A rental firm hires out robots to metalworking shops for welding, deburring and grinding. Each hirer teaches new paths, and some run the robot into its end stops. Between hires it is craned, crated and stored. The firm needs a floor-mounted six-axis arm with a hollow wrist, so that the tool's lead runs through the forearm and tool flange.

It works two shifts among spatter, grinding dust and splashes, in halls at 5 to 40 °C. ISO 10218-1 applies. The maker builds 300 a year.

The firm's floor plates have eight M12 threads at (±170, ±130) and (±130, ±170) mm, and four 8 mm dowels at (±146, ±146). Its tools fit a 62 h7 spigot, eight M4 threads on a 56 mm circle and a 4 mm dowel. The controller is supplied separately.

The maker has a general machine shop with gear cutting, grinding, sheet metal, welding, painting and assembly. It buys castings, forgings, extrusions, plastic and rubber parts, heat treatment and drive components.

| Need | Target or limit |
|---|---|
| Reach to wrist centre | 1225 mm |
| Payload | 10 kg, its centre up to 80 mm ahead of the flange and 50 mm off its axis |
| Swing about the vertical | at least 290° |
| Speed | three main axes at least 130°/s, wrist axes at least 340°/s |
| Repeatability | ±0.1 mm |
| Tool lead | up to 40 mm across |
| Mass | at most 185 kg |
| Supply | 220 V, 4.3 kVA |
| Protection | IP54 |
| Power off | every axis holds the payload |
| Storage | axis positions kept for 12 weeks unplugged |
| Full-speed run into an end stop | only small, replaceable parts give way |

---

## What the load asks of each joint

The worst pose is the arm stretched out level. I estimate the moving masses at 19 kg for the upper arm, 17 kg for the elbow, 16 kg for the forearm and 5 kg for the wrist head.

- J2: 9.81 × (10×1.24 + 5×1.09 + 16×0.85 + 17×0.55 + 19×0.20) = about 440 Nm.
- J3: 9.81 × (10×0.79 + 5×0.64 + 16×0.40 + 17×0.10) = about 190 Nm.
- J5: 9.81 × (10×0.187 + 5×0.04) = 20 Nm.
- J4: 9.81 × √((10×0.18 + 5×0.04)² + (10×0.05 + 10×0.09)²) = about 24 Nm, with the flange turned crosswise. The last term is for the wrist's motors and beam, some 10 kg about 90 mm beside the axis.
- J6: 10 × 9.81 × 0.05 = 5 Nm.

J1 carries no weight in its turning direction, only inertia: about 58 kg·m² at full stretch.

## Reach and layout

J2 stands 170 mm ahead of J1 and 495 mm above the floor. The upper arm is 453 mm long. The wrist centre lies 565 mm ahead of J3 and 210 mm above it, which leaves height for a drive under the hollow forearm axis. Stretched, that gives 170 + 453 + √(565² + 210²) = 1226 mm. With 450 mm the arm would end 2 mm short; the 3 mm more add 1.4 Nm at J2.

| Choice | Taken | Alternative | Why it loses |
|---|---|---|---|
| Cables | inside the arm | hose outside | it hangs in the spatter and takes the knocks of crating |
| J1 motor | 90 mm beside the axis, with a hollow reducer | on the axis | it fills the middle, where the harness must rise |
| J2 motor | 1.5 kW | 750 W | 2.4 × 121 × 0.79 = 229 Nm, against 440 |
| Upper arm | aluminium, about 10 kg | iron, about 26 kg | 16 kg more at 0.2 m adds 31 Nm and passes the motor's 459 |
| J5 gearing | 2:60 hypoid | 16:52 bevel | with the same spur pair, about 2.4 Nm against 20 |
| Wrist support | one side | fork | a second leg closes the side to which the tool lead can bow |

## Six drives

| Axis | Motor | Ratio | Needs | Gives, rated | Speed |
|---|---|---|---|---|---|
| J1 | 1.5 kW | 108.6 | inertia | 407 Nm | 164°/s |
| J2 | 1.5 kW | 121 | 440 Nm | 459 Nm | 149°/s |
| J3 | 750 W | 108 | 190 Nm | 205 Nm | 185°/s |
| J4 | 400 W | 45 | 24 Nm | 42 Nm | 384°/s |
| J5 | 200 W | 45 | 20 Nm | 22 Nm | 396°/s |
| J6 | 200 W | 39 | 5 Nm | 17 Nm | 461°/s |

At rated torque J1 reaches full speed in 58 × 2.86 / 407 = 0.4 s, leaving out the rotor. J1 to J3 use bought cycloidal reducers rated at 490, 460 and 245 Nm. Their own main bearings carry the links.

At its waist the upper arm is a box of about 160 by 95 mm with 7 mm walls. J2's peak of 1150 Nm over a section modulus of about 140 cm³ gives 8 MPa, so stiffness and casting set the wall.

## A wrist with a hole through it

The J4 spindle has a 46 mm bore and the tool flange a 44 mm bore. J4's hypoid pinion passes beside the axis, so its ring gear can surround the bore; at the flange a bevel ring does the same. The spindle's two bearings stand about 120 mm apart. The overhanging 104 Nm puts about 0.9 kN on the rear one and 1.2 kN on the front one, which is rated at 20 kN.

The spindle's bearings sit in aluminium. When the housing is 30 K warmer, the 125 mm seat outgrows its steel ring by 11×10⁻⁶ × 30 × 125 = 0.04 mm. The seat is therefore bored 0.05 mm under size. Within its P7 zone that can be only 0.028 mm, which lets the ring go. The 90 mm rear seat can fall short in the same way, by 0.024 against 0.03 mm: both need a tighter fit.

J6's drive crosses the J5 axis through an idler shaft. Moving J5 therefore also turns J6, which the controller must take out.

## Cables that twist, roll and wind

At J1 the harness twists between two clips 461 mm apart: 154° / 0.461 m = 334° a metre, in cable rated for 360. At J2 and J3 it lies in two flat bands that roll on a 38 mm radius inside the joints. At J4 one band winds round the spindle in three turns.

The harness has three sections, joined by plugs under the J1 and J3 hoods. Slit rubber sleeves hold the leads on each side of the rolling loops. Two conduit fittings stay blanked.

## When a hirer hits the stops

J2 at full speed carries about 150 J, leaving out the rotor. A soft aluminium buffer, 10 by 19 mm, yields over its full section at about 100 MPa × 190 mm² = 19 kN. The stretched arm's weight takes up 440 Nm / 80 mm = 5.5 kN of that, so the buffer should crush by about 150 J / 13.5 kN = 11 mm of its 25, and further for the rotor. A motor still driving at its peak adds 1150 Nm / 80 mm = 14.4 kN, and with the weight overcomes the buffer's 19 kN: the buffer needs a larger section, or the drive a torque limit. Its screw hole makes one section weaker, where the crush begins. J3 and J4 have polyurethane buffers. J3 carries about 57 J and its buffer is 5 mm thick, which means at least 11 kN. Whether its stop and the elbow take that, and what J4 asks, has to be worked out.

J1 carries about 240 J, and its rotor and gears some 70 J more. Its post is part of the ductile iron base: 20 mm thick, it would take an estimated 43 kN and then bend. To stop J1 at half that force, a polyurethane buffer 18 mm long would have to give by 310 J / 21.5 kN = 14 mm. The post is therefore 24 mm thick, which takes 43 × 1.2² = 62 kN, and J1's buffers are of soft aluminium too. Each has a nose of 12 by 15 mm, 37 mm long, that lies along the path of the turret's lug. It yields at about 100 MPa × 180 mm² = 18 kN and should crush by 310 J / 18 kN = 17 mm, and further if the motor still drives. The shortened nose is thicker, by 37/20, so the post feels about 33 kN at the end. The nose is three times as long as it is thick, and nothing backs its outer side: that it crushes, and doesn't bend out of the lug's way, is to be tested. These buffers cost 22° of swing.

## Materials and processes at 300 a year

| Pieces | Material | Process | What it asks of the shape |
|---|---|---|---|
| Base, turret | ductile iron | sand casting, milling | 1.2° draft, 3 mm to machine |
| Upper arm, elbow, forearm frame, wrist beam and head | aluminium A356 | sand casting, milling | the same; cores need openings |
| Five hoods | ABS | injection moulding | 3 mm walls, draft |
| Rear cover, cheek, J4 cartridge and motor plate | aluminium 6061 | milling from plate | flat blanks |
| Sheet covers; connector plate, bolt discs, brackets | aluminium 6061; steel S235 | laser, some bent | constant thickness |
| Spindle, J5 hub, tool flange, wrist shafts | 42CrMo4 | turning, grinding | seats that a wheel can reach |
| Bearing rings and sleeves; cable tube, locknuts | aluminium 6061; C45 | turning | round sections |
| Spur gears | 16MnCr5 | hobbing, case-hardening | room for the hob to run out |
| J2 and J3 stops; J1 and J2 buffers; other buffers | C45; aluminium 1050; TPU | milling | flat blocks |
| Rim seals and window plugs; cable sleeves | NBR | moulding; laser | lips that spring from the mould; flat sheet |

Bought parts are the servos with brakes and encoders, the reducers, bearings, seals, connectors and the lapped hypoid and bevel sets. The shop has no machine for those teeth.

## Keeping dirt out

The hoods have no vents and sit on sealant. Lip seals close the arm's rims. The gear rooms are closed toward the motors by O-rings or lip seals, and at their covers by O-rings or sealant. Whether the ABS and rubber outside stand spatter is to be tested; if not, they need metal shields.

## Assembly and service

Reducer and turret go on the base first, then the cable tube, the first harness section and the J1 and J2 drives. The upper arm gets its buffers, seals and second harness section on the bench. The elbow follows with its spindle and third section, then the forearm frame and the shimmed wrist. Hoods come last.

The encoder cell's cover and the grease plugs are reached from outside, except J1's grease inlet and vent, which lie under its hood. Pin holes and key slots set each axis back to zero after a repair.

## Check against the brief

| Target | Verdict |
|---|---|
| Reach 1225 mm | met: 1226 mm |
| Payload 10 kg | to be tested: on estimated masses, and without the tool's lead, J2 has only 4% in hand, J3 and J5 under a tenth; the links must be weighed, and a drive that falls short enlarged, at J2 with its reducer, which is rated at only 460 Nm |
| Swing 290° | met: 308° |
| Speeds | met: slowest main axis 149°/s, slowest wrist axis 384°/s |
| Repeatability ±0.1 mm | to be tested, once the head's play is cut |
| Tool lead 40 mm | bores met: 44 mm at the narrowest; how the lead bends at J5's −130° and +120° is to be tested |
| Mass 185 kg | met: 155 kg nominal; the moving links' 57 kg and about 109 kg for the base, the turret and their drives add up to 166 |
| 220 V, 4.3 kVA | to be tested: the motors total 4.55 kW, but don't all work at full power together; the controller must cap their input |
| IP54 | to be tested |
| Holding without power | met: J2's brake holds 12 × 121 = 1450 Nm, J3's 430, J4's and J5's 67, J6's 58 |
| 12 weeks unplugged | to be tested: 2.6 Ah / 2016 h allows 1.3 mA for six encoders |
| End-stop crash | open: J2's buffer and the stops of J3 and J4 must be settled first, then J1 to J4 tested; J5 and J6 have no end stops, only the controller's limits |
| Floor plate and tool fit | met; four round dowel holes might not go over four dowels at once, so one is round, the one diagonally across is a slot that points at it, and the other two are 10 mm wide and clear their dowels |
| 5 to 40 °C, two shifts | to be tested, the harness above all; the motors' heat under closed hoods has to be calculated |
| ISO 10218-1 | to be assessed with the controller |
| Craning between hires | not shown: the elbow has one M10 thread for an eye; the lifting points and their loads are still to be worked out |

These weak spots stay open:

- The head's spur pair has 0.08 mm of play: 0.08 / 19.5 / 3.25 rad, or 4.3 minutes of arc at the flange. A tool tip 160 mm off the axis loses the whole ±0.1 mm to it, so the pair needs ground flanks with less play.
- The J1 harness works near its twist limit of 360° a metre: at 334°, and at about 350° when a buffer crushes.
- Renewing the second or third harness section, or a J2 buffer, means parting a joint. The firm must be asked whether it can do that after a crash.
- With J2 fully back, the J4 hood reaches the J1 hood from J3 −73° on, so the controller must fence off that corner.

design.py (build123d, millimetres) builds the pieces and their assembly, and ends with product, the parts list, where each made piece names the folder of its shop programs. Its other words: bodies: what moves as one, the first standing still; joins: how the copies of a body hold; joints: a tree, each at 0 in the pose drawn; couples: gears, screws, belts and cables; cables: drawn only; order: each copy with the way it comes from, and how far; show: about six seconds of the product at work; stands: false if it is held, hung or bolted down; mounted: what a wall, door or bench holds; yearly: how many are made in a year; spec: the ratings, loads, sizes and flows of such a product; drives: what moves each axis; tools: tool points with their payload; tolerances: datums, sizes and fits that matter, by piece. Part 1 of 6:

FILE: design.py
"""Six-axis hollow-wrist robot arm: 1225 mm reach, 10 kg payload."""
from functools import cache
from math import acos, asin, atan2, ceil, copysign, cos, degrees, hypot, pi, radians, sin, sqrt, tan
from typing import NamedTuple

from build123d import *


# ---------------------------------------------------------------- axes
J2_X, J2_Z = 170, 495
UPPER_ARM, ELBOW_OFFSET, FOREARM, FLANGE_X = 453, 210, 565, 100
J3_Z = J2_Z + UPPER_ARM
J4_Z = J3_Z + ELBOW_OFFSET
J5_X = J2_X + FOREARM
# Each link is drawn from its own joint; base and turret from the foot of J1.
FLOOR, ARM, ELBOW, FORE, WRIST = Pos(0, 0, 0), Pos(J2_X, 0, J2_Z), Pos(J2_X, 0, J3_Z), Pos(J2_X, 0, J4_Z), Pos(J5_X, 0, J4_Z)
X, Y, Z = Vector(1, 0, 0), Vector(0, 1, 0), Vector(0, 0, 1)

# ---------------------------------------------------------------- shop sizes
DRAFT, STOCK, HOOD_WALL, HOOD_FOOT, LEAD_IN = 1.2, 3, 3, 4, 0.5
SLOPE = tan(radians(DRAFT))
PITCH = {3: 0.5, 4: 0.7, 5: 0.8, 6: 1, 8: 1.25, 10: 1.5, 12: 1.75}
CLEAR = {3: 3.4, 4: 4.5, 5: 5.5, 6: 6.6, 8: 9, 10: 11, 12: 13.5}
COUNTERBORE = {3: 6, 4: 8, 5: 10, 6: 11, 10: 18}
SPIGOT, SHIM = 2, 0.5  # how far a shaft ends inside the bearing that a ring clamps; a pack of shims, which is chosen at assembly
SLIP = 0.04  # off a shaft or spigot that slides into its bore; seats too wide for the boring head are gauged, and brought to H7 by the cutter's offset
PLUG_D, PLUG_PITCH, PLUG_L, PLUG_RING = 10, 1, 8, (10.2, 14, 1)  # DIN 908 M10x1 on a DIN 7603 copper ring; DIN 906 where it must lie flush
DOWEL_ZONE, DOWEL_PLAY = 0.02, 0.2  # the zone in which each of a pair of dowel holes lies; the play round a single dowel, which only clocks what a spigot centres
SQUEEZED = 0.8  # what is left of an O-ring's cord in its groove


def spaced(count, first=0):
    return [first + 360 * k / count for k in range(count)]


def polar(r, angle):
    return r * cos(radians(angle)), r * sin(radians(angle))


def plane(at, way):
    """The plane through a point whose z looks along a way."""
    return Plane(Vector(at), x_dir=Y if abs(way.X) > 0.99 else X - way * way.X, z_dir=way)


def place(at, way, turn=0):
    return Location(plane(at, way)) * Rot(0, 0, turn)


def ring(at, way, r, angles):
    return [plane(at, way).from_local_coords(polar(r, a)) for a in angles]


def side_view(y):
    return Plane.XZ.offset(-y)


def bottom_view(z):
    """Looks up: its v runs along -y."""
    return plane((0, 0, z), -Z)


def plan_view(z):
    return Plane.XY.offset(z)


def end_view(x):
    return Plane.YZ.offset(x)


class Via(NamedTuple):
    """A point that an arc passes between two corners of an outline."""
    u: float
    v: float


def outline(*corners, inset=0):
    """A sketch through corners (u, v), or (u, v, radius) where they are rounded."""
    ends, edges = [k for k, c in enumerate(corners) if not isinstance(c, Via)], []
    for a, b in zip(ends, ends[1:] + ends[:1]):
        start, between, end = corners[a][:2], corners[(a + 1) % len(corners)], corners[b][:2]
        edges.append(Edge.make_three_point_arc(start, tuple(between), end) if isinstance(between, Via) else Edge.make_line(start, end))
    with BuildSketch() as sketch:
        add(Face(Wire(edges)))
        for corner in corners:
            if len(corner) == 3:
                fillet(sketch.vertices().sort_by_distance((*corner[:2], 0))[0], corner[2])
        if inset:
            offset(amount=-inset, kind=Kind.INTERSECTION)
    face = sketch.face()
    return face if face.normal_at().Z > 0 else -face


def oblong(u0, u1, v0, v1, r=0):
    return outline(*[(u, v, r) if r else (u, v) for u, v in ((u0, v0), (u1, v0), (u1, v1), (u0, v1))])


def disc(r, u=0, v=0):
    return Face(Wire.make_circle(r, Plane((u, v, 0))))


def link(a, b, ra, rb):
    """Two circles and the tangents between them."""
    way = degrees(atan2(b[1] - a[1], b[0] - a[0]))
    spread = degrees(acos((ra - rb) / hypot(b[0] - a[0], b[1] - a[1])))
    on = lambda c, r, angle: (c[0] + polar(r, angle)[0], c[1] + polar(r, angle)[1])
    return outline(on(a, ra, way + spread), Via(*on(a, ra, way + 180)), on(a, ra, way - spread), on(b, rb, way - spread), Via(*on(b, rb, way)), on(b, rb, way + spread))


def bow(r, width, start, end):
    """A round-ended slot along an arc about the origin."""
    cap = lambda angle, side: Via(*(a + b for a, b in zip(polar(r, angle), polar(width / 2, angle + 90 * side))))
    inner, outer, middle = r - width / 2, r + width / 2, (start + end) / 2
    return outline(polar(outer, start), Via(*polar(outer, middle)), polar(outer, end), cap(end, 1), polar(inner, end), Via(*polar(inner, middle)), polar(inner, start), cap(start, -1))


def sector(inner, outer, start, end):
    middle = (start + end) / 2
    return outline(polar(outer, start), Via(*polar(outer, middle)), polar(outer, end), polar(inner, end), Via(*polar(inner, middle)), polar(inner, start))


def prism(view, sketch, length):
    """A sketch extruded along its view's normal."""
    with BuildPart() as part:
        extrude(view * sketch, amount=length, dir=view.z_dir)
    return part.part


def drafted(view, sketch, ahead, behind=0, draft=DRAFT):
    """A sketch extruded to one or both sides of a parting, with draft."""
    with BuildPart() as part:
        if behind:
            extrude(sketch, amount=behind, taper=draft)
            mirror(about=Plane.XY, mode=Mode.REPLACE)
        if ahead:
            extrude(sketch, amount=ahead, taper=draft)
    return view * part.part


def lofted(views_and_sketches):
    with BuildPart() as part:
        for view, sketch in views_and_sketches:
            add(view * sketch)
        loft(ruled=True)
    return part.part


def turned(*corners):
    """A half section (r, z) revolved about z."""
    with BuildPart() as part:
        revolve(Plane.XZ * outline(*corners), axis=Axis.Z)
    return part.part


def rod(at, way, d, length):
    return Solid.make_cylinder(d / 2, length, plane(at, way))


def block(x0, x1, y0, y1, z0, z1):
    return Solid.make_box(x1 - x0, y1 - y0, z1 - z0, Plane((x0, y0, z0)))


# ---------------------------------------------------------------- machined features; "way" looks out of the metal
class Faced(NamedTuple):
    """A flat at a view's plane: all within the sketch and above the plane comes off."""
    view: Plane
    sketch: Face
    height: float = 2 * STOCK

    def tools(self):
        return [prism(self.view, self.sketch, self.height)]


class Pocket(NamedTuple):
    """A pocket from a view's plane down."""
    view: Plane
    sketch: Face
    depth: float

    def tools(self):
        return [prism(self.view, self.sketch, -self.depth)]


class Channel(NamedTuple):
    """A channel along an arc about a view's origin, from its plane down; without angles it is a whole ring."""
    view: Plane
    r: float
    width: float
    depth: float
    angles: tuple = ()

    @property
    def sketch(self):
        return bow(self.r, self.width, *self.angles) if self.angles else (disc(self.r + self.width / 2) - disc(self.r - self.width / 2)).face()

    def tools(self):
        return [prism(self.view, self.sketch, -self.depth)]


class Bored(NamedTuple):
    """Flat-bottomed bores. opened: what is open before; a seat has a lead-in and a finish pass."""
    at: list
    way: Vector
    d: float
    depth: float
    opened: float = 0
    seat: bool = False
    lead_in: bool = True

    def tools(self):
        r = self.d / 2
        mouth = [(r, -LEAD_IN), (r + LEAD_IN, 0)] if self.seat and self.lead_in else [(r, 0)]
        return [place(p, self.way) * turned((0, -self.depth), (r, -self.depth), *mouth, (0, 0)) for p in self.at]


class Drilled(NamedTuple):
    """Drilled holes; depth is to the end of the full diameter, and point is the drill's angle."""
    at: list
    way: Vector
    d: float
    depth: float
    reamed: bool = False
    point: int = 140

    def tools(self):
        r = self.d / 2
        tool = turned((0, -self.depth - r / tan(radians(self.point / 2))), (r, -self.depth), (r, 0), (0, 0))
        return [place(p, self.way) * tool for p in self.at]


class Tapped(NamedTuple):
    """Tapped holes; depth is the thread's, and the drill goes two pitches further."""
    at: list
    way: Vector
    d: float
    depth: float
    fine: float = 0

    @property
    def pitch(self):
        return self.fine or PITCH[self.d]

    @property
    def drill(self):
        return Drilled(self.at, self.way, round((self.d - self.pitch) * 20) / 20, self.depth + 2 * self.pitch)

    def tools(self):
        r, core, deep = self.d / 2, self.drill.d / 2, self.drill.depth
        tool = turned((0, -deep - core * tan(radians(20))), (core, -deep), (core, -self.depth), (r, -self.depth), (r, 0), (0, 0))
        return [place(p, self.way) * tool for p in self.at]

    def threads(self):
        return [{"male": False, "d": self.d, "pitch": self.pitch, "from": p, "to": Vector(p) - self.way * self.depth} for p in self.at]


def machine(cuts):
    """Takes a table of features off the part that is being built."""
    for kinds in ((Faced,), (Pocket,), (Channel,), (Bored,), (Drilled,), (Tapped,)):
        tools = [tool for cut in cuts.values() if type(cut) in kinds for tool in cut.tools()]
        if tools:
            add(tools, mode=Mode.SUBTRACT)


class Screws(NamedTuple):
    """A set of screws: at lies on the face that is tapped, and grip is what they clamp."""
    frame: Location
    at: list
    way: Vector
    d: int
    length: int
    grip: float
    standard: str = "ISO4762"

    @property
    def seats(self):
        return [Vector(p) + self.way * self.grip for p in self.at]

    def seen_from(self, origin):
        """The same screws in the coordinates of a piece that stands at origin."""
        local = lambda p: Vector(*(round(v, 6) + 0.0 for v in (origin.inverse() * Pos(p)).position))
        return self._replace(at=[local(p) for p in self.at], way=(local(self.way * 100) - local((0, 0, 0))).normalized())

    @property
    def tapped(self):
        return Tapped(self.at, self.way, self.d, round(self.length - self.grip + 2 * PITCH[self.d], 1))

    @property
    def clear(self):
        return Drilled(self.seats, self.way, CLEAR[self.d], self.grip + 1)

    def sunk(self, depth):
        return Bored([p + self.way * depth for p in self.seats], self.way, COUNTERBORE[self.d], depth)

    def copies(self):
        return [self.frame * place(p, self.way) * make_screw(self.standard, self.d, self.length) for p in self.seats]


def pilot_depth(servo, o_ring):
    """A motor's pilot squeezes an O-ring against the floor of its bore."""
    return servo.pilot_h + SQUEEZED * o_ring[1]


def plug_port(at, way, depth=PLUG_L + 2):
    return Tapped(at, way, PLUG_D, depth, PLUG_PITCH)


def zero_hole(at, way, point=140):
    """At J2 to J6 a gauge with two pins goes into one such hole on each link when the joint stands at 0"""
    return Drilled([at], way, 4, 8, True, point)


# ---------------------------------------------------------------- bought units
class Servo(NamedTuple):
    """An AC servo motor with a spring-applied brake and a multi-turn absolute encoder."""
    watts: int
    torque: float
    holds: float
    side: int
    pilot: int
    pilot_h: int
    bolt_r: float
    screw: int
    flange: int
    shaft: int
    reach: int
    key: tuple
    tip_screw: int
    stator: int
    brake: int
    encoder: int
    grams: int


class Reducer(NamedTuple):
    """A three-crank cycloidal reducer; z = 0 is its case's mounting face, and the output looks up."""
    ratio: int
    flange: int
    flange_t: int
    case: int
    spigot_l: int
    output: int
    face: int
    bolt_r: float
    bolt: int
    small_r: int
    small_angles: tuple
    small: int
    large_r: int
    large: int
    sleeve: int
    grams: int


class Bearing(NamedTuple):
    name: str
    d: int
    outer: int
    width: int
    grams: int


class Gear(NamedTuple):
    module: float
    teeth: int

    @property
    def r(self):
        return self.module * self.teeth / 2


class Hypoid(NamedTuple):
    """A high-ratio hypoid pair: a worm-like pinion lies across a face gear, so far off its axis. ring: the inner and outer radius of the teeth."""
    starts: int
    teeth: int
    offset: float
    ring: tuple
    crown: tuple  # a copy of the pinion generates the ring's hollow flanks; here they stand so far back from an involute, from toe to heel

    @property
    def ratio(self):
        return self.teeth / self.starts

    @property
    def along(self):
        """From the ring's axis to the middle of the mesh, along the pinion."""
        return sqrt((sum(self.ring) / 2) ** 2 - self.offset ** 2)

    @property
    def lead(self):
        return 2 * pi * self.offset / (self.ratio - self.along / HYPOID_R)

    @property
    def lead_angle(self):
        return atan2(self.lead, 2 * pi * HYPOID_R)

    @property
    def module(self):
        return 2 * HYPOID_R * sin(self.lead_angle) / self.starts


BIG_SERVO = Servo(1500, 4.8, 12, 130, 110, 6, 72.5, 8, 14, 22, 55, (6, 6, 36), 6, 140, 55, 35, 8200)
MID_SERVO = Servo(750, 2.4, 4, 80, 70, 3, 45, 6, 8, 19, 35, (6, 6, 20), 5, 100, 38, 27, 3200)
ROLL_SERVO = Servo(400, 1.27, 1.5, 60, 50, 3, 35, 5, 7, 14, 30, (5, 5, 16), 5, 72, 32, 22, 1600)
WRIST_SERVO = ROLL_SERVO._replace(watts=200, torque=0.64, stator=54, grams=1300)
J2_REDUCER = Reducer(121, 170, 20, 148, 20, 134, 50, 79.5, 6, 60, (-22, -7.5, 7.5, 22), 8, 41, 12, 40, 7600)
J3_REDUCER = Reducer(108, 133, 20, 113, 13, 101, 52, 61.5, 5, 44, (-27.5, -12, 12, 27.5), 6, 33, 10, 35, 3800)
CLUSTERS, CASE_BOLTS = spaced(3, 90), spaced(16, 11.25)
B7002 = Bearing("angular contact ball bearing 7002, 15 x 32 x 9, sealed, 6.3 kN, ground for pairs", 15, 32, 9, 32)
B7202 = Bearing("angular contact ball bearing 7202 B, 15 x 35 x 11, open, 40 degrees, 8.8 kN, ground for pairs", 15, 35, 11, 45)
B7902 = Bearing("angular contact ball bearing 7902, 15 x 28 x 7, 4.7 kN, ground for pairs", 15, 28, 7, 15)
B6002 = Bearing("BEARING 6002", 15, 32, 9, 30)
B6802 = Bearing("BEARING 6802", 15, 24, 5, 7)
B71814 = Bearing("thin section angular contact ball bearing 71814, 70 x 90 x 10, open, 25 degrees, 12.4 kN", 70, 90, 10, 135)
B71820 = Bearing("thin section angular contact ball bearing 71820, 100 x 125 x 13, sealed, 25 degrees, 20.3 kN", 100, 125, 13, 310)
# These two carry the J4 spindle back to back. The entry ring's screws draw them up against the rear pack of shims, which is peeled to a preload of 1.2 kN.
J4_REAR_TIGHT, J4_FRONT_TIGHT = 0.04, 0.05  # off their seats, P7: the aluminium still grips the outer rings when it is 30 K warmer
CROSSED = Bearing("crossed roller bearing 70 x 100 x 13, split outer ring, 27.7 kN", 70, 100, 13, 350)
CROSSED_PITCH, CROSSED_ROLLER = 84.2, 4.9
TUBE_SEAL, J2_SEAL, J3_SEAL, J4_SEAL, WRIST_SEAL, BORE_SEAL = (45, 62, 8), (40, 62, 7), (35, 52, 7), (80, 100, 10), (75, 90, 6), (48, 62, 7)
SMALL_KEY, SMALL_KEY_AT = (4, 4, 10), 1.5  # DIN 6885 A
SPINDLE_KEY, HEAD_KEY, RING_KEY = (8, 7, 18), (5, 5, 10), (5, 5, 14)
KEY_DEPTH = {4: 2.5, 5: 3, 6: 3.5, 8: 4}
BORE_SHIM, BEVEL_SHIM, PINION_SHIM, HUB_SHIM, RING_SHIM = (22, 28), (25, 32), (15, 21), (14, 20), (70, 80)  # bore, across
PILOT_O_RING, J1_PILOT_O_RING, COVER_O_RING, NOSE_O_RING, TUBE_O_RING, WAY_O_RING = (47, 1.5), (105, 2.5), (159, 2.5), (42, 5), (45, 1.5), (12, 2)  # bore, cord

# ---------------------------------------------------------------- gearing
J1_PINION, J1_WHEEL, PINION, WHEEL = Gear(1.5, 27), Gear(1.5, 93), Gear(1, 26), Gear(1, 39)
# Off each gear's tooth. The flanks run as hardened: a mesh stays free when quench, fits and seats close its centres by 0.24 at J1, 0.16 at J4 to J6 and 0.11 in the head.
J1_BACKLASH, BACKLASH, HEAD_BACKLASH, PRESSURE_ANGLE = 0.09, 0.06, 0.04, 20
SPUR_CENTRES, SPUR_RATIO = PINION.r + WHEEL.r, WHEEL.teeth / PINION.teeth
J1_RATIO, HYPOID_R, BEVEL_TEETH = 31.54, 6.5, (16, 52)  # the hypoid pinions' pitch radius; pinion and ring
J4_HYPOID, J5_HYPOID = Hypoid(2, 60, 22, (56, 72), (0.03, 0.01, 0, 0.01, 0.03)), Hypoid(2, 60, 30, (38, 46), (0.12, 0.03, 0, 0.02, 0.05))
J6_HYPOID, J6_BEVEL = Hypoid(4, 32, 12, (20, 27), (0.43, 0.16, 0.03, 0.1, 0.19)), BEVEL_TEETH[1] / BEVEL_TEETH[0]
HANDS = {4: 1, 5: -1, 6: 1}  # of the hypoid pinions: 1 is right
LAPPED_PLAY = 0.02  # in a hypoid or bevel mesh, set by its shims
PINION_FACE, PINION_HUB, J1_PINION_FACE, J1_PINION_HUB = 12, 22, 20, 34
WHEEL_BORE, WHEEL_L, WHEEL_BOSS, WHEEL_BOSS_H = 12, 12, 20, 1
HEAD_WHEEL_BORE, HEAD_WHEEL_BOSS, J6_RING_BORE, PRESS = 15, 20, 14, 0.02  # behind J6's hypoid pair the hubs are pressed on, and keyed as well; the stops' dowel holes are reamed as much under size
SHAFT_COLLAR, SHAFT_RELIEF, SOCKET_D, SOCKET_L, PINION_NECK = 19, 14.6, 12, 24, 12
LOCKNUT_THREAD, LOCKNUT_D, LOCKNUT_L, LOCKNUT_ROOM, THREAD_RELIEF = (15, 1), 22, 7, 9, (13.6, 1.2)  # on the wrist's pinions; the room between bearings and shaft; the relief: across, long
CROSS_PIN, CROSS_PIN_DEEP, DOWEL, CARRIER_DOWEL, OUTPUT_DOWEL = (4, 18), 16, (4, 12), (6, 16), (6, 28)  # ISO 2338
WASHERS = {4: (16, 4), 5: (20, 4), 6: (30, 5)}  # end washers: across, thick
COUNTERSINK = 2.24  # diameters across, ISO 10642
CLAMP = 0.5  # a shaft or spigot ends so far short of what it is screwed to, so that the screws clamp the hub or bearing
PAIR_GAP, PAIR_SHOULDER, J4_PAIR_SHOULDER = 4, 27, 30  # between two bearings that stand back to back; the bore between their outer rings
WHEEL_FROM_MOTOR = 18  # from a motor's flange to its wheel's near end

# ---------------------------------------------------------------- base
FOOT, FOOT_FLAT, FOOT_LOBE, FOOT_WAIST, FOOT_T, FOOT_RELIEF = 198, 148, 108, 172, 28, 5
ANCHOR_A, ANCHOR_B, ANCHOR_D, DOWEL_AT, DOWEL_D = 170, 130, 14, 146, 8
CONE_R, NECK_R, CONE_TOP, BASE_TOP, BASE_WALL = 163, 141, 152, 209, 8
BOX_X, BOX_HALF, BOX_TOP, BOX_BLEND, PLATE_T, PLATE_HALF = -279, 111.5, 195, 8, 3, 110
POST_X, POST_HALF, POST_TOP, POST_ROOT = (-179, -149), 12, 243, 9  # in ductile iron the post takes 62 kN, and beyond that it bends and does not break
DECK_UNDER, DECK_Z, DECK_RECESS = 158, 176, 4
J1_CARRIER_D, J1_CASE_D, J1_FLANGE_D, J1_FLANGE_Z, J1_CASE_TOP = 150, 182, 222, (204, 228), 240
J1_CARRIER_BOLT_R, J1_CASE_BOLT_R, SLEEVE_D, SLEEVE_BORE, SLEEVE_BOLT_R = 60, 102, 82, 50, 33
TUBE_D, TUBE_BORE, TUBE_FLANGE, TUBE_FLANGE_T, TUBE_BOLT_R, TUBE_TOP = 45, 39, 76, 4, 31, 289
RATING_X, RATING_Z, RATING_Y, RATING_BACK, RATING_SIZE, RATING_T = -206, 111, -107, (85, 71), (70, 60), 1
POWER_PLUG, SIGNAL_PLUG, PLUG_Z, BATTERY_Y = (-63, 34, 110, 12), (-27, 34, 84, 18), 113, 24  # y, width, height, how far it stands out
LEAD_HOOD = (-45, 87, 134)  # y, and the pitches of the four screws that hold the hood of the controller's leads
J1_BUFFER, J1_BUFFER_Z, ZERO_MARK_Z = (-178, 8, 30), 224, 196  # the buffer's foot: x of its outer end, thick, high
J1_NOSE, J1_NOSE_END, J1_BUFFER_SCREW_X = (150, 162, 15), 159, -170  # the nose that crushes: inner and outer radius, high; the angle at which it ends
ZERO_SLOT_X, ZERO_SLOT_W, ZERO_SLOT_H = 150, 6, 10  # a key goes into the slots of base and turret when J1 stands at 0
CARRIER_DOWEL_AT = (*polar(J1_CARRIER_BOLT_R, 20), DECK_Z)
DRAIN_R, DRAIN_ANGLE, DRAIN_Z, DRAIN_D, DRAIN_RIB = 43.5, 60, 168, 8, 24  # J1's old grease runs from under the reducer through a rib to a plug in the neck
FLOOR_COVER_R, FLOOR_COVER_T, FLOOR_BOLT_R, POST_PAD = 165, 2, 160, 8
STUD_Y, STUD_Z, LUG_T = -35, (52, 174), 1.6  # the plate's studs for earth and for the screens
CELL_D, CELL_L, HOLDER_T = 14.5, 50.5, 3.5  # the largest AA of IEC 60086
CELL_COVER, CELL_COVER_PITCH, SHEET_COVER_T = (32, 90), (20, 80), 2
CELL_WINDOW, HOLDER_SIZE, HOLDER_PITCH = (18, 56), (32, 68), (25, 40)

# ---------------------------------------------------------------- turret
SKIRT_R, SKIRT_Z, RIM_R, RIM_Z, TURRET_HALF, TURRET_WALL = 147, 212, 160, (262, 280), 80, 7
SEAT_X, SEAT_Z, SEAT_ANGLE, SEAT_END = -152, 340, 44, 72  # the slope that the J1 hood sits on
LIP_X, LIP_HALF, BAND_HALF, BAND_DEPTH, BAND_BLEND = -186, 78, 98, 43, 35  # so far under the slope a blend of this angle leads the band into the walls
J2_BARREL, J2_FACE, J2_BACK = 106, -100, 112
J1_MOTOR_X, J1_MOTOR_Z, WHEEL_Z, WHEEL_T, ROOF_Z = -(J1_PINION.r + J1_WHEEL.r), 310, 257, 15, 277
J2_MOTOR_Y, J2_OUTLET_Y = -20, -39
FITTING_Z, FITTING_Y, FITTING_RING_D, FITTING_RING_T, FITTING_BOLT_R = 340, -128, 92, 5, 42
ZERO_BLOCK_R, ZERO_BLOCK_ANGLES, ZERO_BLOCK_Y, CLAMP_BOSS, WALL_HOLE = 116, (-35, 122), -60, (107, -92, 373), (105, 85, 322)
J1_HOOD_TOP, J1_HOOD_X, J1_HOOD_HALF, J1_HOOD_EDGE, J1_HOOD_NOSE = 592, (-174, 32), (75, 91), 12, (66, 72, 553)  # the nose: front, half width, top
J2_HOOD_R, J2_HOOD_L, J2_HOOD_EDGE, LOBE_Z = 104, 138, (32, 20), -156

# ---------------------------------------------------------------- upper arm
ARM_R, ARM_HOLLOW_R, ARM_PARTING, ARM_WALL, ARM_EDGE = (106.5, 85), 950, -150, 7, 9
ARM_BOW_R, ARM_OUTER, ARM_BOW_Z = 2400, -229, 103
ARM_BELLY = ((40, -95), (110, -112), (180, -125), (250, -127), (320, -117), (370, -98), (410, -75))  # z, y of the inner face
J3_FACE, SEAM = -85, 1
RECESS_R, DISC_Y, DISC_R, DISC_T, DISC_PLUG_R = (83, 59), (-168, -157), (70, 53), (6, 5), (39, 32)
DOWEL_ANGLE, DOWEL_IN_DISC = 30, 2  # one dowel clocks disc, arm and reducer, so that the grease way is open
RECESS_POCKET, RECESS_POCKET_Y, RECESS_POCKET_ANGLES = (32, 13), (-186, -166), (-22.5, 22.5, 67.5, 112.5, 157.5, 202.5)  # in the wall round the J3 disc: wide, deep
J2_RANGE, OVERRUN, J2_STOP_R, J2_STOP_W, J2_STOP_T, J2_STOP_GRIP, J2_STOP_ENDS = (-95, 70), 2, 80, 11, 26, 20, (241, 299)
J2_STOP_DOWEL, J2_STOP_DOWELS, DOWEL_IN_TURRET = (6, 45), (247.5, 270, 292.5), 12
J2_BUFFER_W, J2_BUFFER_H, J2_BUFFER_ARC, J2_BUFFER_HOLE, J2_BUFFER_SEAT = 10, 19, 18, 4.5, 3.5  # arc and hole: degrees from its round end
LUG_ARC, LUG_TOP, LUG_CUT, EARTH_ANGLE = 33, -127.5, 17, 93
RIM_SEAL_R, RIM_SEAL_W, RIM_SEAL_DEEP, RIM_SEAL_HEEL, RIM_SEAL_PRESS = (99.5, 78.5), 3, 5, 2.2, 0.7
# A window in each recess bears the core and lets a hand at the harness; a ribbed plug shuts it
RECESS_WINDOW, RECESS_WINDOW_Y, WINDOW_SEAT, WINDOW_PLUG_L, WINDOW_PLUG_HEAD, WINDOW_PLUG_WALL, WINDOW_RIBS = (36, 32), -25, 2, 12, 2, 2.5, (2, 7)
BOSS_X, BOSS_Z, BOSS_D, BOSS_H, EYE_X, EYE_Z = 27.5, (131, 344), 32, 7, 30, (97, 382)
EYE_BOSS_D, EYE_BOSS_L = 18, 22  # in the hollow, round the lower clamp holes
GATE_FLAT = 0.8 - ARM_R[0]  # where the gate is milled off
STOP_PAD_Y, STOP_PAD_Z, STOP_PAD_X = (-128, -88), (-33, -4.7, -2.6), 96  # z: its foot, and its face at the root and at the tip

# ---------------------------------------------------------------- elbow
J3_BARREL, J3_MOTOR_Y, ELBOW_HALF, GUSSET_Y = 85, -25, 65, -43
SHELF_X, SHELF_Z, COLUMN_X, COLUMN_EDGE = -98, (66, 85), 170, 6
DRUM_X, DRUM_R, DRUM_KNEE, DRUM_BORE = (51, 183), (95, 78), 105, 164
COVER_T, COVER_R, COVER_BOLT_R, COVER_FOOT, COVER_PILOT_H, COVER_BOSS = 9, 96, 88.5, -95, 4, (106, 2)  # the boss round the seal: across, high
PORT_AT, GLAND_AT = (68, 123), (134, 111)
BAY_HOLE, BAY_HOLE_D, J4_WINDOW = (64, 44), 26, (-45, 133)  # from the J3 hood into the bay: x, z; from the bay up to the spindle: y, z
PARTITION_X, J4_SHOULDER = (112, 126), 84
J4_PINION_AT, J4_MOTOR_ANGLE, J4_MOTOR_Z, MOTOR_PLATE_T, CARTRIDGE_TOP, NOSE_D = (89, J4_HYPOID.offset), -10, 80, 8, 121, 42
CARTRIDGE_ROOF, NOSE_SEAL_Z = CARTRIDGE_TOP + 2, CARTRIDGE_TOP + SQUEEZED * NOSE_O_RING[1]
J4_MOTOR_AT = tuple(a + b for a, b in zip(J4_PINION_AT, polar(SPUR_CENTRES, J4_MOTOR_ANGLE)))
TOOL_BORE, SPINDLE_X, SPINDLE_FLANGE, SPINDLE_BOLT_R, ENTRY_BOLT_R = 46, (52, 190), 104, 41, 29.5
OUTLET_AT, OUTLET_SCREW = (103, 94), (6, 8)  # x, z of a plug; behind it a set screw shuts the outlet of the J4 spur room
J3_HOOD_R, J3_HOOD_L, J3_HOOD_KNEE = 83, 185, 85
J4_HOOD_X, J4_HOOD_Y, J4_HOOD_L = (85, 169), (-30, 61), 118
RECESS_COVER_X, RECESS_COVER_Y, RECESS_COVER_SCREWS = (45, 100), (-17, 63), ((50, -10), (50, 56), (78, -14))  # it shuts the motor plate's recess behind the J4 hood
J3_STOP, J3_STOP_Y, J3_STOP_DOWELS, J3_BUFFER_T = (30, (-106, -43), 12), -64, (-77, -50), 5  # wide, from and to, high
STOP_DOWEL, DOWEL_IN_STOP = (8, 20), 8
J4_BUFFER, J4_BUFFER_R = (24, 16, 11), 68

# ---------------------------------------------------------------- forearm
HUB_R, HUB_X, FRAME_X, FRAME_Z, FRAME_INNER, GUIDE_X = 57, 184, (196, 381), (-70, 90), -52, 275
RIM_REAR, RIM_FRONT = (212, -65), (354, -160)  # the two bends of the hood's seat
CASE_X, CASE_Y, CASE_Z = 413.5, (-158, -84), (-54, 69)
WRIST_MOTOR_X, GEAR_ROOM_WALL, BEAM_DOWELS = 324, 12, ((-150, 40), (-92, -25))
J5_SHAFT, J6_SHAFT, J5_MOTOR_ANGLE, J6_MOTOR_ANGLE = (-116, J5_HYPOID.offset), (-127, -J6_HYPOID.offset), 146, -34  # y, z
J5_MOTOR = tuple(a + b for a, b in zip(J5_SHAFT, polar(SPUR_CENTRES, J5_MOTOR_ANGLE)))
J6_MOTOR = tuple(a + b for a, b in zip(J6_SHAFT, polar(SPUR_CENTRES, J6_MOTOR_ANGLE)))
FORE_HOOD_X, FORE_HOOD_Y, HOOD_TAB_AT, HOOD_TAB_T = (198, 368), -188, (204, -58.5), 2.5
FRAME_WEB, GUSSET_HALF, GUSSET_END = 10, 55, 330  # the web, and the gusset that joins it to the tube
DUCT_X, DUCT_Y, DUCT_HALF, DUCT_WALL, DUCT_RAMP = (206, 236), -33.5, 16, 5, 21  # a closed duct takes the wrist's leads past the tool's tube into the motor bay

# ---------------------------------------------------------------- wrist
BEAM_X, BEAM_FLANGE_T, BEAM_Y, BEAM_Z, BEAM_EDGE, BEAM_PARTING = CASE_X - FOREARM, 18.5, (-148, -96), (-48, 58), 8, -120
KNUCKLE_R, KNUCKLE_FACE, SIDE_COVER_Y, SIDE_COVER_TILT, SIDE_COVER_T, SIDE_BOLT_R = 64, -87, -134, 13, 4, 57.5
SHAFT_END_X, SLEEVE_THREAD, BEAM_GREASE_WAY = -65, (30, 1, 10), (-133, 12)  # the bearing sleeves' thread: across, pitch, long
HEAD_R, HEAD_X, HEAD_Y, CHEEK_R, CHEEK_X, CHEEK_T, BACK_T = 61, (22, 74), (-66, -42), 59, 70, 12, 5
RING_T, RING_BOLT_R, HUB_D, HUB_BOLT_R = 8, 55.5, 75, 29
PROUD, RING_GAP = 1.5, 0.2  # a crossed roller bearing stands out of its seat and centres its ring, which stops short of the casting
FLANGE_BORE, FLANGE_SPIGOT, FLANGE_SPIGOT_H, FLANGE_BOLT_R = 44, 62, 3, 28  # hollow tool flange: 62 h7 spigot, 8 x M4 on 56
BEVEL_X, BEVEL_R, HEAD_WHEEL_Y = 2 * WHEEL.r, (33, 41), -53

# ---------------------------------------------------------------- harness
# Flexing robot cable. A motor lead of 5 has four cores of 0.5 mm2 in ETFE (1.4 each, 3.4 laid up), a screen and a PUR sheath; its brake has a pair of its own.
MAIN_POWER_D, ARM_POWER_D, SIGNAL_D, BRAKE_D, EARTH_D = 9, 5, 4, 3, 4
LEAD_BEND, BAND_BEND, MAIN_BEND = 3 * ARM_POWER_D + 0.5, 21, 3 * MAIN_POWER_D + 0.5  # where leads lie still
# Two bands of two layers roll in J2 and J3. Rows, from the outside of the roll inward: (offset, lead in one layer, lead in the other).
POWER_BAND = ((4.5, "motor 3", "motor 4"), (-0.5, "motor 5", "motor 6"), (-5, "earth", "tool"))
SIGNAL_BAND = ((5, "encoder 3", "encoder 4"), (1, "encoder 5", "encoder 6"), (-2.5, "brake 3", "brake 4"), (-5.5, "brake 5", "brake 6"))
LEAD_D = {"motor": ARM_POWER_D, "encoder": SIGNAL_D, "brake": BRAKE_D, "earth": EARTH_D, "tool": SIGNAL_D}
BAND_H, BAND_W, LOOP_BEND = 14, (2 * ARM_POWER_D, 2 * SIGNAL_D), 38  # no lead rolls on less than 7.5 of its diameters
LOOP_ROOM = 2 * LOOP_BEND + BAND_H + 1
# One flat band winds and unwinds round the J4 spindle like a clock's spring: half a turn each way, on a radius of 37.5 at the least.
WRIST_BAND = {"motor 5": 9.5, "motor 6": 4.5, "encoder 5": 0, "encoder 6": -4, "brake 5": -7.5, "brake 6": -10.5}
WRIST_BAND_W, WRIST_BAND_X, SPIRAL_R, SPIRAL_TURNS, CHAMBER_R = 24, 140.5, 66, 3, 70
SLOT_HALF, SLEEVE_T, SLEEVE_SQUEEZE, ARM_WINDOW, WRIST_SLOT, WRIST_SLOT_Y = 20, 12, 0.4, (28, 22), (12, 32), -40
# J1 twists the harness between two clips that are 461 apart: 334 degrees a metre, in cable that is rated for 360.
CLIP_D, CLIP_W, CLIP_T, CLIP_LEG, CLIP_REACH, CLIP_AT = 28, 15, 1, 2.2, 19, ((0, 62), (6, 538))  # x, z
CLIP_LINER, CLIP_LINER_W, CLIP_WALL = 1.8, 17.4, 2.8
BRACKET_T, BRACKET_HALF, BRACKET_FOOT, BRACKET_X, BRACKET_Y = 2, 14, 19, (66, 38), -CLIP_D / 2 - CLIP_WALL
PLUG_BACK, BAND_Y = BOX_X - PLATE_T + 18, -4.2
# The harness has three sections, which meet in two connectors under the J1 hood and two under the J3 hood. Each socket snaps into a bracket's panel.
CONNECTOR, CONNECTOR_REACH, CONNECTOR_PLAY, CONNECTOR_BARB = (11, 22), 12, 0.15, 0.5  # its section; each half reaches so far from the panel
PANEL_X, J1_PANEL_Y, J3_PANEL_Z, PANEL_L, PANEL_BEND = (29, 63), -52, 10.5, (40, 64), (SEAT_ANGLE, 90)
J1_CONNECTOR_X, J3_CONNECTOR_Y = (-1, 13), (24, -3)  # power, signal


class Loop(NamedTuple):
    """The milled ring room round a reducer, a third in its housing and the rest in the arm. Angles: the housing's slot, the arm's window, and where each band turns back."""
    r: float
    width: float
    deep: float
    slot: float
    window: float
    turns: tuple

    @property
    def slot_width(self):
        return self.width - 0.5

    @property
    def slot_ends(self):
        return self.slot - degrees(SLOT_HALF / self.r), self.slot + degrees(SLOT_HALF / self.r)


J2_LOOP, J3_LOOP = Loop(92.5, 14, 31, 200, 90, (268, 13)), Loop(73, 13, 26, -83, -90, (-161, -19))
LOOPS, BAND_LEAVES, SLEEVE_BEHIND, WINDOW_SLEEVE = (J2_LOOP, J3_LOOP), BAND_H / 2 + 0.2, 13.5, 17  # a sleeve sits so far behind its room's floor, or outside its radius

# ---------------------------------------------------------------- places that follow from the sizes
SEAT_WAY = Vector(-sin(radians(SEAT_ANGLE)), 0, cos(radians(SEAT_ANGLE)))
COVER_WAY = Vector(sin(radians(SIDE_COVER_TILT)), -cos(radians(SIDE_COVER_TILT)), 0)
J2_OUTPUT, J3_OUTPUT = J2_FACE - J2_REDUCER.face, J3_FACE - J3_REDUCER.face
CHEEK_Y = HEAD_Y[0] - CHEEK_T
J5_RING_Y = KNUCKLE_FACE - CROSSED.width
BEVEL_SEAT_X = HEAD_X[1] - CROSSED.width
MOTOR_PLATE_TOP = J4_MOTOR_Z + MOTOR_PLATE_T
FOUR, EIGHT, EIGHT_BETWEEN = spaced(4, 45), spaced(8), spaced(8, 22.5)
SPINDLE_BOLTS = (0, 45, 90, 135, 225, 270, 315)
LOOP_FLOOR = (J2_FACE + J2_LOOP.deep - LOOP_ROOM, J3_FACE + J3_LOOP.deep - LOOP_ROOM)
J2_STOP_BOLTS = [a for a in CASE_BOLTS if J2_STOP_ENDS[0] < a < J2_STOP_ENDS[1]]
J2_HUB_Y = J2_OUTPUT + 3
# In the arm: where the bow meets each buffer, and where each buffer meets its lug.
J2_CONTACTS = (J2_STOP_ENDS[1] - J2_RANGE[0] + OVERRUN - 360, J2_STOP_ENDS[0] - J2_RANGE[1] - OVERRUN)
J2_LUG_FACES = (J2_CONTACTS[0] + J2_BUFFER_ARC, J2_CONTACTS[1] - J2_BUFFER_ARC)
DRAIN_WAY = X.rotate(Axis.Z, DRAIN_ANGLE)
COVER_BOLTS, BACK_BOLTS = (0, 30, 60, 120, 150, 180, 210, 240, 300, 330), (22.5, 67.5, 112.5, 247.5, 292.5, 337.5)


def on_seat(x, y=0.0, lift=0.0):
    """A point of the turret's slope, or straight above it by a normal distance."""
    return Vector(x, y, SEAT_Z + (x - SEAT_X) * tan(radians(SEAT_ANGLE)) + lift / cos(radians(SEAT_ANGLE)))


def small_bolts(reducer):
    return [cluster + a for cluster in CLUSTERS for a in reducer.small_angles]


def motor_screws(frame, at, way, servo, length):
    return Screws(frame, ring(at, way, servo.bolt_r, FOUR), way, servo.screw, length, servo.flange)


def connector_screws(y, width, height, _):
    return [(BOX_X - PLATE_T, y + s * (width / 2 - 4), PLUG_Z + t * (height / 2 - 4)) for s in (-1, 1) for t in (-1, 1)]


def round_cell(x, pitch):
    return [(x, BATTERY_Y + s * pitch[0] / 2, PLUG_Z + t * pitch[1] / 2) for s in (-1, 1) for t in (-1, 1)]


AT_BRACKETS = (place((BRACKET_X[0], BRACKET_Y, DECK_UNDER), -Z), place(on_seat(BRACKET_X[1], BRACKET_Y), SEAT_WAY, 180))
AT_PANELS = (place(on_seat(PANEL_X[0], J1_PANEL_Y), SEAT_WAY, -90), place((PANEL_X[1], J3_MOTOR_Y, J3_PANEL_Z), Y))
CONNECTOR_SPOTS = ([(x, J1_PANEL_Y, on_seat(PANEL_X[0]).Z + BRACKET_T) for x in J1_CONNECTOR_X], [(BAY_HOLE[0] + beside, y, J3_PANEL_Z) for beside, y in zip((-BAND_W[1] / 2, BAND_W[0] / 2), J3_CONNECTOR_Y)])
BRACKET_SCREWS = [[(at * Pos(s * 8, BRACKET_FOOT - 6, 0)).position for s in (-1, 1)] for at in (*AT_BRACKETS, *AT_PANELS)]
SCREWS = {
    "Lower bracket screw": Screws(FLOOR, BRACKET_SCREWS[0], -Z, 4, 10, BRACKET_T),
    "Upper bracket screw": Screws(FLOOR, BRACKET_SCREWS[1], SEAT_WAY, 4, 8, BRACKET_T),
    "J1 panel screw": Screws(FLOOR, BRACKET_SCREWS[2], SEAT_WAY, 4, 8, BRACKET_T),
    "J3 panel screw": Screws(ELBOW, BRACKET_SCREWS[3], Y, 4, 10, BRACKET_T),
    "Clip screw": Screws(FLOOR, [(x + CLIP_REACH, BRACKET_Y + CLIP_LEG, z) for x, z in CLIP_AT], -Y, 6, 12, BRACKET_T + CLIP_LEG),
    "Arm earth screw": Screws(ARM, ring((0, J2_HUB_Y, 0), -Y, J2_STOP_R, [EARTH_ANGLE]), Y, 4, 8, LUG_T),
    "J2 buffer screw": Screws(ARM, ring((0, J2_HUB_Y, 0), -Y, J2_STOP_R, (J2_LUG_FACES[0] - J2_BUFFER_HOLE, J2_LUG_FACES[1] + J2_BUFFER_HOLE)), Y, 3, 25, J2_BUFFER_H - J2_BUFFER_SEAT),
    "Plate screw": Screws(FLOOR, [(BOX_X, s * 100, z) for s in (-1, 1) for z in (37, 186)], -X, 6, 16, PLATE_T),
    "Connector screw": Screws(FLOOR, connector_screws(*POWER_PLUG) + connector_screws(*SIGNAL_PLUG), -X, 3, 8, 4),
    "Stud screw": Screws(FLOOR, [(BOX_X - PLATE_T, STUD_Y, z) for z in STUD_Z], -X, 4, 10, 0),
    "Base earth screw": Screws(FLOOR, [(-J1_CARRIER_BOLT_R, 0, DECK_UNDER)], -Z, 4, 8, LUG_T),
    "Holder screw": Screws(FLOOR, round_cell(BOX_X, HOLDER_PITCH), X, 3, 6, HOLDER_T),
    "Cell cover screw": Screws(FLOOR, round_cell(BOX_X - PLATE_T, CELL_COVER_PITCH), -X, 3, 6, SHEET_COVER_T, "ISO10642"),
    "Floor cover screw": Screws(FLOOR, ring((0, 0, FOOT_RELIEF + FLOOR_COVER_T), -Z, FLOOR_BOLT_R, spaced(6, 30)), -Z, 4, 8, FLOOR_COVER_T, "ISO7380"),
    "Rating screw": Screws(FLOOR, [(RATING_X + s * 31, RATING_Y, RATING_Z + t * 26) for s in (-1, 1) for t in (-1, 1)], -Y, 3, 6, 2 * RATING_T, "ISO7380"),
    "Left buffer screw": Screws(FLOOR, [(J1_BUFFER_SCREW_X, POST_HALF, J1_BUFFER_Z + s * 7.5) for s in (-1, 1)], Y, 5, 16, J1_BUFFER[1]),
    "Right buffer screw": Screws(FLOOR, [(J1_BUFFER_SCREW_X, -POST_HALF, J1_BUFFER_Z + s * 7.5) for s in (-1, 1)], -Y, 5, 16, J1_BUFFER[1]),
    "J1 carrier screw": Screws(FLOOR, ring((0, 0, DECK_Z), -Z, J1_CARRIER_BOLT_R, spaced(9)), -Z, 10, 35, DECK_Z - DECK_UNDER),
    "Tube screw": Screws(FLOOR, ring((0, 0, DECK_UNDER), -Z, TUBE_BOLT_R, FOUR), -Z, 4, 12, TUBE_FLANGE_T),
    "J1 case screw": Screws(FLOOR, ring((0, 0, J1_FLANGE_Z[1]), -Z, J1_CASE_BOLT_R, EIGHT_BETWEEN), -Z, 10, 40, J1_FLANGE_Z[1] - J1_FLANGE_Z[0]),
    "Centre wheel screw": Screws(FLOOR, ring((0, 0, WHEEL_Z), Z, SLEEVE_BOLT_R, spaced(6)), Z, 5, 16, 9),
    "J1 motor screw": motor_screws(FLOOR, (J1_MOTOR_X, 0, J1_MOTOR_Z), Z, BIG_SERVO, 25),
    "Fitting ring screw": Screws(FLOOR, ring((0, FITTING_Y, FITTING_Z), -Y, FITTING_BOLT_R, FOUR), -Y, 4, 12, FITTING_RING_T),
    "J1 hood rear screw": Screws(FLOOR, [(-169, s * 68, SEAT_Z) for s in (-1, 1)], Z, 5, 12, HOOD_FOOT),
    "J1 hood top screw": Screws(FLOOR, [on_seat(63, s * 86) for s in (-1, 1)], SEAT_WAY, 5, 12, HOOD_FOOT),
    "J2 motor screw": motor_screws(FLOOR, (J2_X, J2_MOTOR_Y, J2_Z), Y, BIG_SERVO, 25),
    "J2 hood screw": Screws(FLOOR, [(J2_X + x, J2_BACK, J2_Z + z) for x, z in ((-97, 0), (0, 97), (97, 0), (-5.5, -128.5))], Y, 5, 12, HOOD_FOOT),
    "J2 case screw": Screws(FLOOR, ring((J2_X, J2_FACE, J2_Z), -Y, J2_REDUCER.bolt_r, [a for a in CASE_BOLTS if a not in J2_STOP_BOLTS]), -Y, 6, 30, J2_REDUCER.flange_t),
    "J2 stop screw": Screws(FLOOR, ring((J2_X, J2_FACE, J2_Z), -Y, J2_REDUCER.bolt_r, J2_STOP_BOLTS), -Y, 6, 50, J2_REDUCER.flange_t + J2_STOP_GRIP),
    "J2 small screw": Screws(ARM, ring((0, J2_OUTPUT, 0), -Y, J2_REDUCER.small_r, small_bolts(J2_REDUCER)), -Y, 8, 40, J2_OUTPUT - DISC_Y[0] + DISC_T[0]),
    "J2 large screw": Screws(ARM, ring((0, J2_OUTPUT, 0), -Y, J2_REDUCER.large_r, CLUSTERS), -Y, 12, 40, J2_OUTPUT - DISC_Y[0] + DISC_T[0]),

    "J3 small screw": Screws(ARM, ring((0, J3_OUTPUT, UPPER_ARM), -Y, J3_REDUCER.small_r, small_bolts(J3_REDUCER)), -Y, 6, 35, J3_OUTPUT - DISC_Y[1] + DISC_T[1]),
    "J3 large screw": Screws(ARM, ring((0, J3_OUTPUT, UPPER_ARM), -Y, J3_REDUCER.large_r, CLUSTERS), -Y, 10, 40, J3_OUTPUT - DISC_Y[1] + DISC_T[1]),
    "J3 case screw": Screws(ELBOW, ring((0, J3_FACE, 0), -Y, J3_REDUCER.bolt_r, CASE_BOLTS), -Y, 5, 30, J3_REDUCER.flange_t),
    "J3 motor screw": motor_screws(ELBOW, (0, J3_MOTOR_Y, 0), Y, MID_SERVO, 20),
    "J3 hood screw": Screws(ELBOW, [(x, J3_MOTOR_Y, z) for x, z in ((-83, 32), (-74, -22), (-35, -68), (50, -58))], Y, 4, 12, HOOD_FOOT),
    "J3 stop screw": Screws(ELBOW, [(s * 7, J3_STOP_Y, SHELF_Z[1] + 1) for s in (-1, 1)], Z, 6, 20, J3_STOP[2]),
    "J4 hood screw": Screws(ELBOW, [(x, J4_HOOD_Y[0] - 6, SHELF_Z[0]) for x in (112, 158)], -Z, 4, 12, HOOD_FOOT),
    "Recess cover screw": Screws(ELBOW, [(*p, SHELF_Z[0]) for p in RECESS_COVER_SCREWS], -Z, 3, 8, SHEET_COVER_T, "ISO10642"),
    "J4 motor screw": motor_screws(ELBOW, (*J4_MOTOR_AT, J4_MOTOR_Z), -Z, ROLL_SERVO, 14),
    "Cartridge screw": Screws(ELBOW, ring((*J4_PINION_AT, MOTOR_PLATE_TOP), -Z, 26, (105, 180, 245)), -Z, 4, 16, MOTOR_PLATE_T),
    "Motor plate screw": Screws(ELBOW, [(x, y, MOTOR_PLATE_TOP) for x, y in ((65, 51), (157, 51), (157, -16), (108, -18.5))], -Z, 5, 16, MOTOR_PLATE_T),
    "Rear cover screw": Screws(ELBOW, ring((DRUM_X[0], 0, ELBOW_OFFSET), -X, COVER_BOLT_R, COVER_BOLTS), -X, 5, 20, COVER_T),
    "Port screw": Screws(ELBOW, [(PORT_AT[0] + s * 11, -ELBOW_HALF, PORT_AT[1] + t * 16) for s in (-1, 1) for t in (-1, 1)], -Y, 4, 10, 4),
    "Elbow buffer screw": Screws(ELBOW, [(DRUM_X[1], s * 6, ELBOW_OFFSET - J4_BUFFER_R) for s in (-1, 1)], X, 4, 14, 6),
    "Frame buffer screw": Screws(FORE, [(FRAME_X[0], s * 6, J4_BUFFER_R) for s in (-1, 1)], -X, 4, 14, 6),
    "Entry ring screw": Screws(FORE, ring((SPINDLE_X[0] + SPIGOT, 0, 0), -X, ENTRY_BOLT_R, EIGHT_BETWEEN), -X, 4, 14, 6),
    "Frame screw": Screws(FORE, ring((SPINDLE_X[1], 0, 0), X, SPINDLE_BOLT_R, SPINDLE_BOLTS), X, 6, 25, 14),
    "J5 motor screw": motor_screws(FORE, (WRIST_MOTOR_X, *J5_MOTOR), -X, WRIST_SERVO, 14),
    "J6 motor screw": motor_screws(FORE, (WRIST_MOTOR_X, *J6_MOTOR), -X, WRIST_SERVO, 14),
    "Forearm hood screw": Screws(FORE, [(362, RIM_FRONT[1], z) for z in (FRAME_Z[0] + 8, FRAME_Z[1] - 8)], -Y, 4, 10, HOOD_FOOT),
    "Lower tab screw": Screws(FORE, [(*HOOD_TAB_AT, FRAME_Z[0])], -Z, 4, 8, HOOD_TAB_T, "ISO7380"),
    "Upper tab screw": Screws(FORE, [(*HOOD_TAB_AT, FRAME_Z[1])], Z, 4, 8, HOOD_TAB_T, "ISO7380"),
    "Beam screw": Screws(FORE, [(CASE_X, y, z) for y in (CASE_Y[0] + 5.5, CASE_Y[1] - 6) for z in (CASE_Z[0] + 6, sum(CASE_Z) / 2, CASE_Z[1] - 6)], X, 4, 30, BEAM_FLANGE_T),
    "Side cover screw": Screws(WRIST, ring((0, SIDE_COVER_Y, 0), COVER_WAY, SIDE_BOLT_R, EIGHT), COVER_WAY, 4, 10, SIDE_COVER_T),
    "J5 ring screw": Screws(WRIST, ring((0, KNUCKLE_FACE - PROUD, 0), Y, RING_BOLT_R, EIGHT_BETWEEN), Y, 4, 12, 5),
    "J5 gear screw": Screws(WRIST, ring((0, J5_RING_Y + SPIGOT, 0), -Y, HUB_BOLT_R, EIGHT_BETWEEN), -Y, 4, 14, 6.5),
    "Cheek screw": Screws(WRIST, ring((0, CHEEK_Y + SPIGOT, 0), Y, HUB_BOLT_R, EIGHT[1:]), Y, 4, 14, 5.5),
    "Head screw": Screws(WRIST, ring((0, HEAD_Y[0], 0), Y, 52, (85, 130, 180, 230, 275)), Y, 4, 30, 22.5),
    "Cheek corner screw": Screws(WRIST, [(CHEEK_X - 7, HEAD_Y[0], s * 51) for s in (-1, 1)], -Y, 4, 16, 7.5),
    "J6 ring screw": Screws(WRIST, ring((HEAD_X[1] - PROUD, 0, 0), X, RING_BOLT_R, EIGHT_BETWEEN), X, 4, 12, 5),
    "Bevel ring screw": Screws(WRIST, ring((BEVEL_SEAT_X + SPIGOT, 0, 0), -X, HUB_BOLT_R, EIGHT_BETWEEN), -X, 4, 16, 8),
    "Back cover screw": Screws(WRIST, ring((HEAD_X[0], 0, 0), -X, RING_BOLT_R, BACK_BOLTS), -X, 4, 12, BACK_T),
}


# ================================================================ base
def quarters(corners):
    """Corners of one quarter, repeated round the origin."""
    turn = lambda c, k: c if k == 0 else turn(type(c)(-c[1], c[0]) if isinstance(c, Via) else (-c[1], c[0], *c[2:]), k - 1)
    return [turn(c, k) for k in range(4) for c in corners]


def zero_mark():
    return oblong(NECK_R - 8, NECK_R + 13, -9, 9, 3)


def zero_slot():
    return link((ZERO_SLOT_X, 0), (RIM_R + 8, 0), ZERO_SLOT_W / 2, ZERO_SLOT_W / 2)


@cache
def base_pattern():
    lobe = [(FOOT, FOOT_LOBE), (FOOT, FOOT_FLAT), (FOOT_FLAT, FOOT), (FOOT_LOBE, FOOT)]
    with BuildPart() as base:
        add(drafted(plan_view(FOOT_T), outline(*quarters([*lobe, Via(0, FOOT_WAIST)])), 0, FOOT_T - FOOT_RELIEF))
        with PolarLocations(0, 4):
            add(drafted(plan_view(FOOT_RELIEF), outline(*lobe, (FOOT_LOBE, FOOT_FLAT - 10), (FOOT_FLAT - 10, FOOT_LOBE), inset=1), 0, FOOT_RELIEF + STOCK))
        add(turned((0, FOOT_T), (CONE_R + 7, FOOT_T), Via(CONE_R + 1.7, FOOT_T + 2), (CONE_R - 1, FOOT_T + 7), (NECK_R, CONE_TOP), (NECK_R - 1.2, BASE_TOP), (0, BASE_TOP)))
        with BuildPart() as box:
            add(drafted(plan_view(FOOT_T), oblong(BOX_X - STOCK - 3, -60, -BOX_HALF, BOX_HALF), BOX_TOP - FOOT_T))
            fillet(box.edges().filter_by(Axis.X).group_by(Axis.Z)[-1], 5)
        fillet([edge for edge in base.edges(Select.NEW) if edge.center().Z > FOOT_T + 0.1], BOX_BLEND)
        add(drafted(plan_view(BOX_TOP), oblong(*POST_X, -POST_HALF - STOCK - 1, POST_HALF + STOCK + 1, 2), POST_TOP - BOX_TOP))
        add(drafted(plan_view(BOX_TOP), oblong(POST_X[0] - 4, -NECK_R + 6, -POST_HALF - 8, POST_HALF + 8, 5), POST_ROOT, draft=20))
        add(drafted(plan_view(ZERO_MARK_Z), zero_mark(), BASE_TOP - ZERO_MARK_Z))
        # the well in which the J1 reducer stands
        well = NECK_R - BASE_WALL - 2
        add(turned((0, DECK_Z + DECK_RECESS + STOCK), (J1_CARRIER_D / 2 + 9, DECK_Z + DECK_RECESS + STOCK), (J1_CARRIER_D / 2 + 16, DECK_Z - 4), (well - 1, DECK_Z - 4, 5), (well, BASE_TOP), (0, BASE_TOP)), mode=Mode.SUBTRACT)
        add(drafted(plan_view(DECK_Z - 5), Rot(0, 0, DRAIN_ANGLE) * oblong(J1_CARRIER_D / 2 + 4, well + 4, -DRAIN_RIB / 2, DRAIN_RIB / 2), 5, draft=25))
    return base.part


@cache
def base_core():
    inner, roof = BOX_HALF - BASE_WALL - 2, BOX_TOP - BASE_WALL
    floor, corner = FOOT_T + BASE_WALL, 13
    section = outline((-inner + corner, floor), (inner - corner, floor), (inner, floor + corner), (inner, roof - corner), (inner - corner, roof), (-inner + corner, roof), (-inner, roof - corner), (-inner, floor + corner))
    deck_pad = [(J1_CARRIER_D / 2 + 12, DECK_UNDER + 2), (J1_CARRIER_D / 2, DECK_UNDER - STOCK)]  # it seats the carrier's screws and the earth lug
    with BuildPart() as core:
        add(prism(end_view(-60), section, BOX_X + 20))
        add(turned((0, BASE_TOP), (NECK_R - 1, BASE_TOP), (NECK_R - 1, DECK_UNDER + 2), *deck_pad, (0, DECK_UNDER - STOCK)), mode=Mode.SUBTRACT)
        # the roof is thicker under the buffers' post
        add(drafted(plan_view(roof + 1), oblong(POST_X[0] - 25, 10 - NECK_R, -40, 40, 15), 0, POST_PAD + 1, 45), mode=Mode.SUBTRACT)
        add(turned((0, -40), (CONE_R - 9, -40), (CONE_R - 9, FOOT_T), (NECK_R - BASE_WALL - 1.5, DECK_UNDER + 2, 8), *deck_pad, (TUBE_D / 2 - STOCK, DECK_UNDER - STOCK), (TUBE_D / 2 - STOCK, BASE_TOP), (0, BASE_TOP)))
    return core.part


J1_DRAIN, J1_OUTLET = DRAIN_WAY * DRAIN_R + Z * DECK_Z, DRAIN_WAY * NECK_R + Z * DRAIN_Z
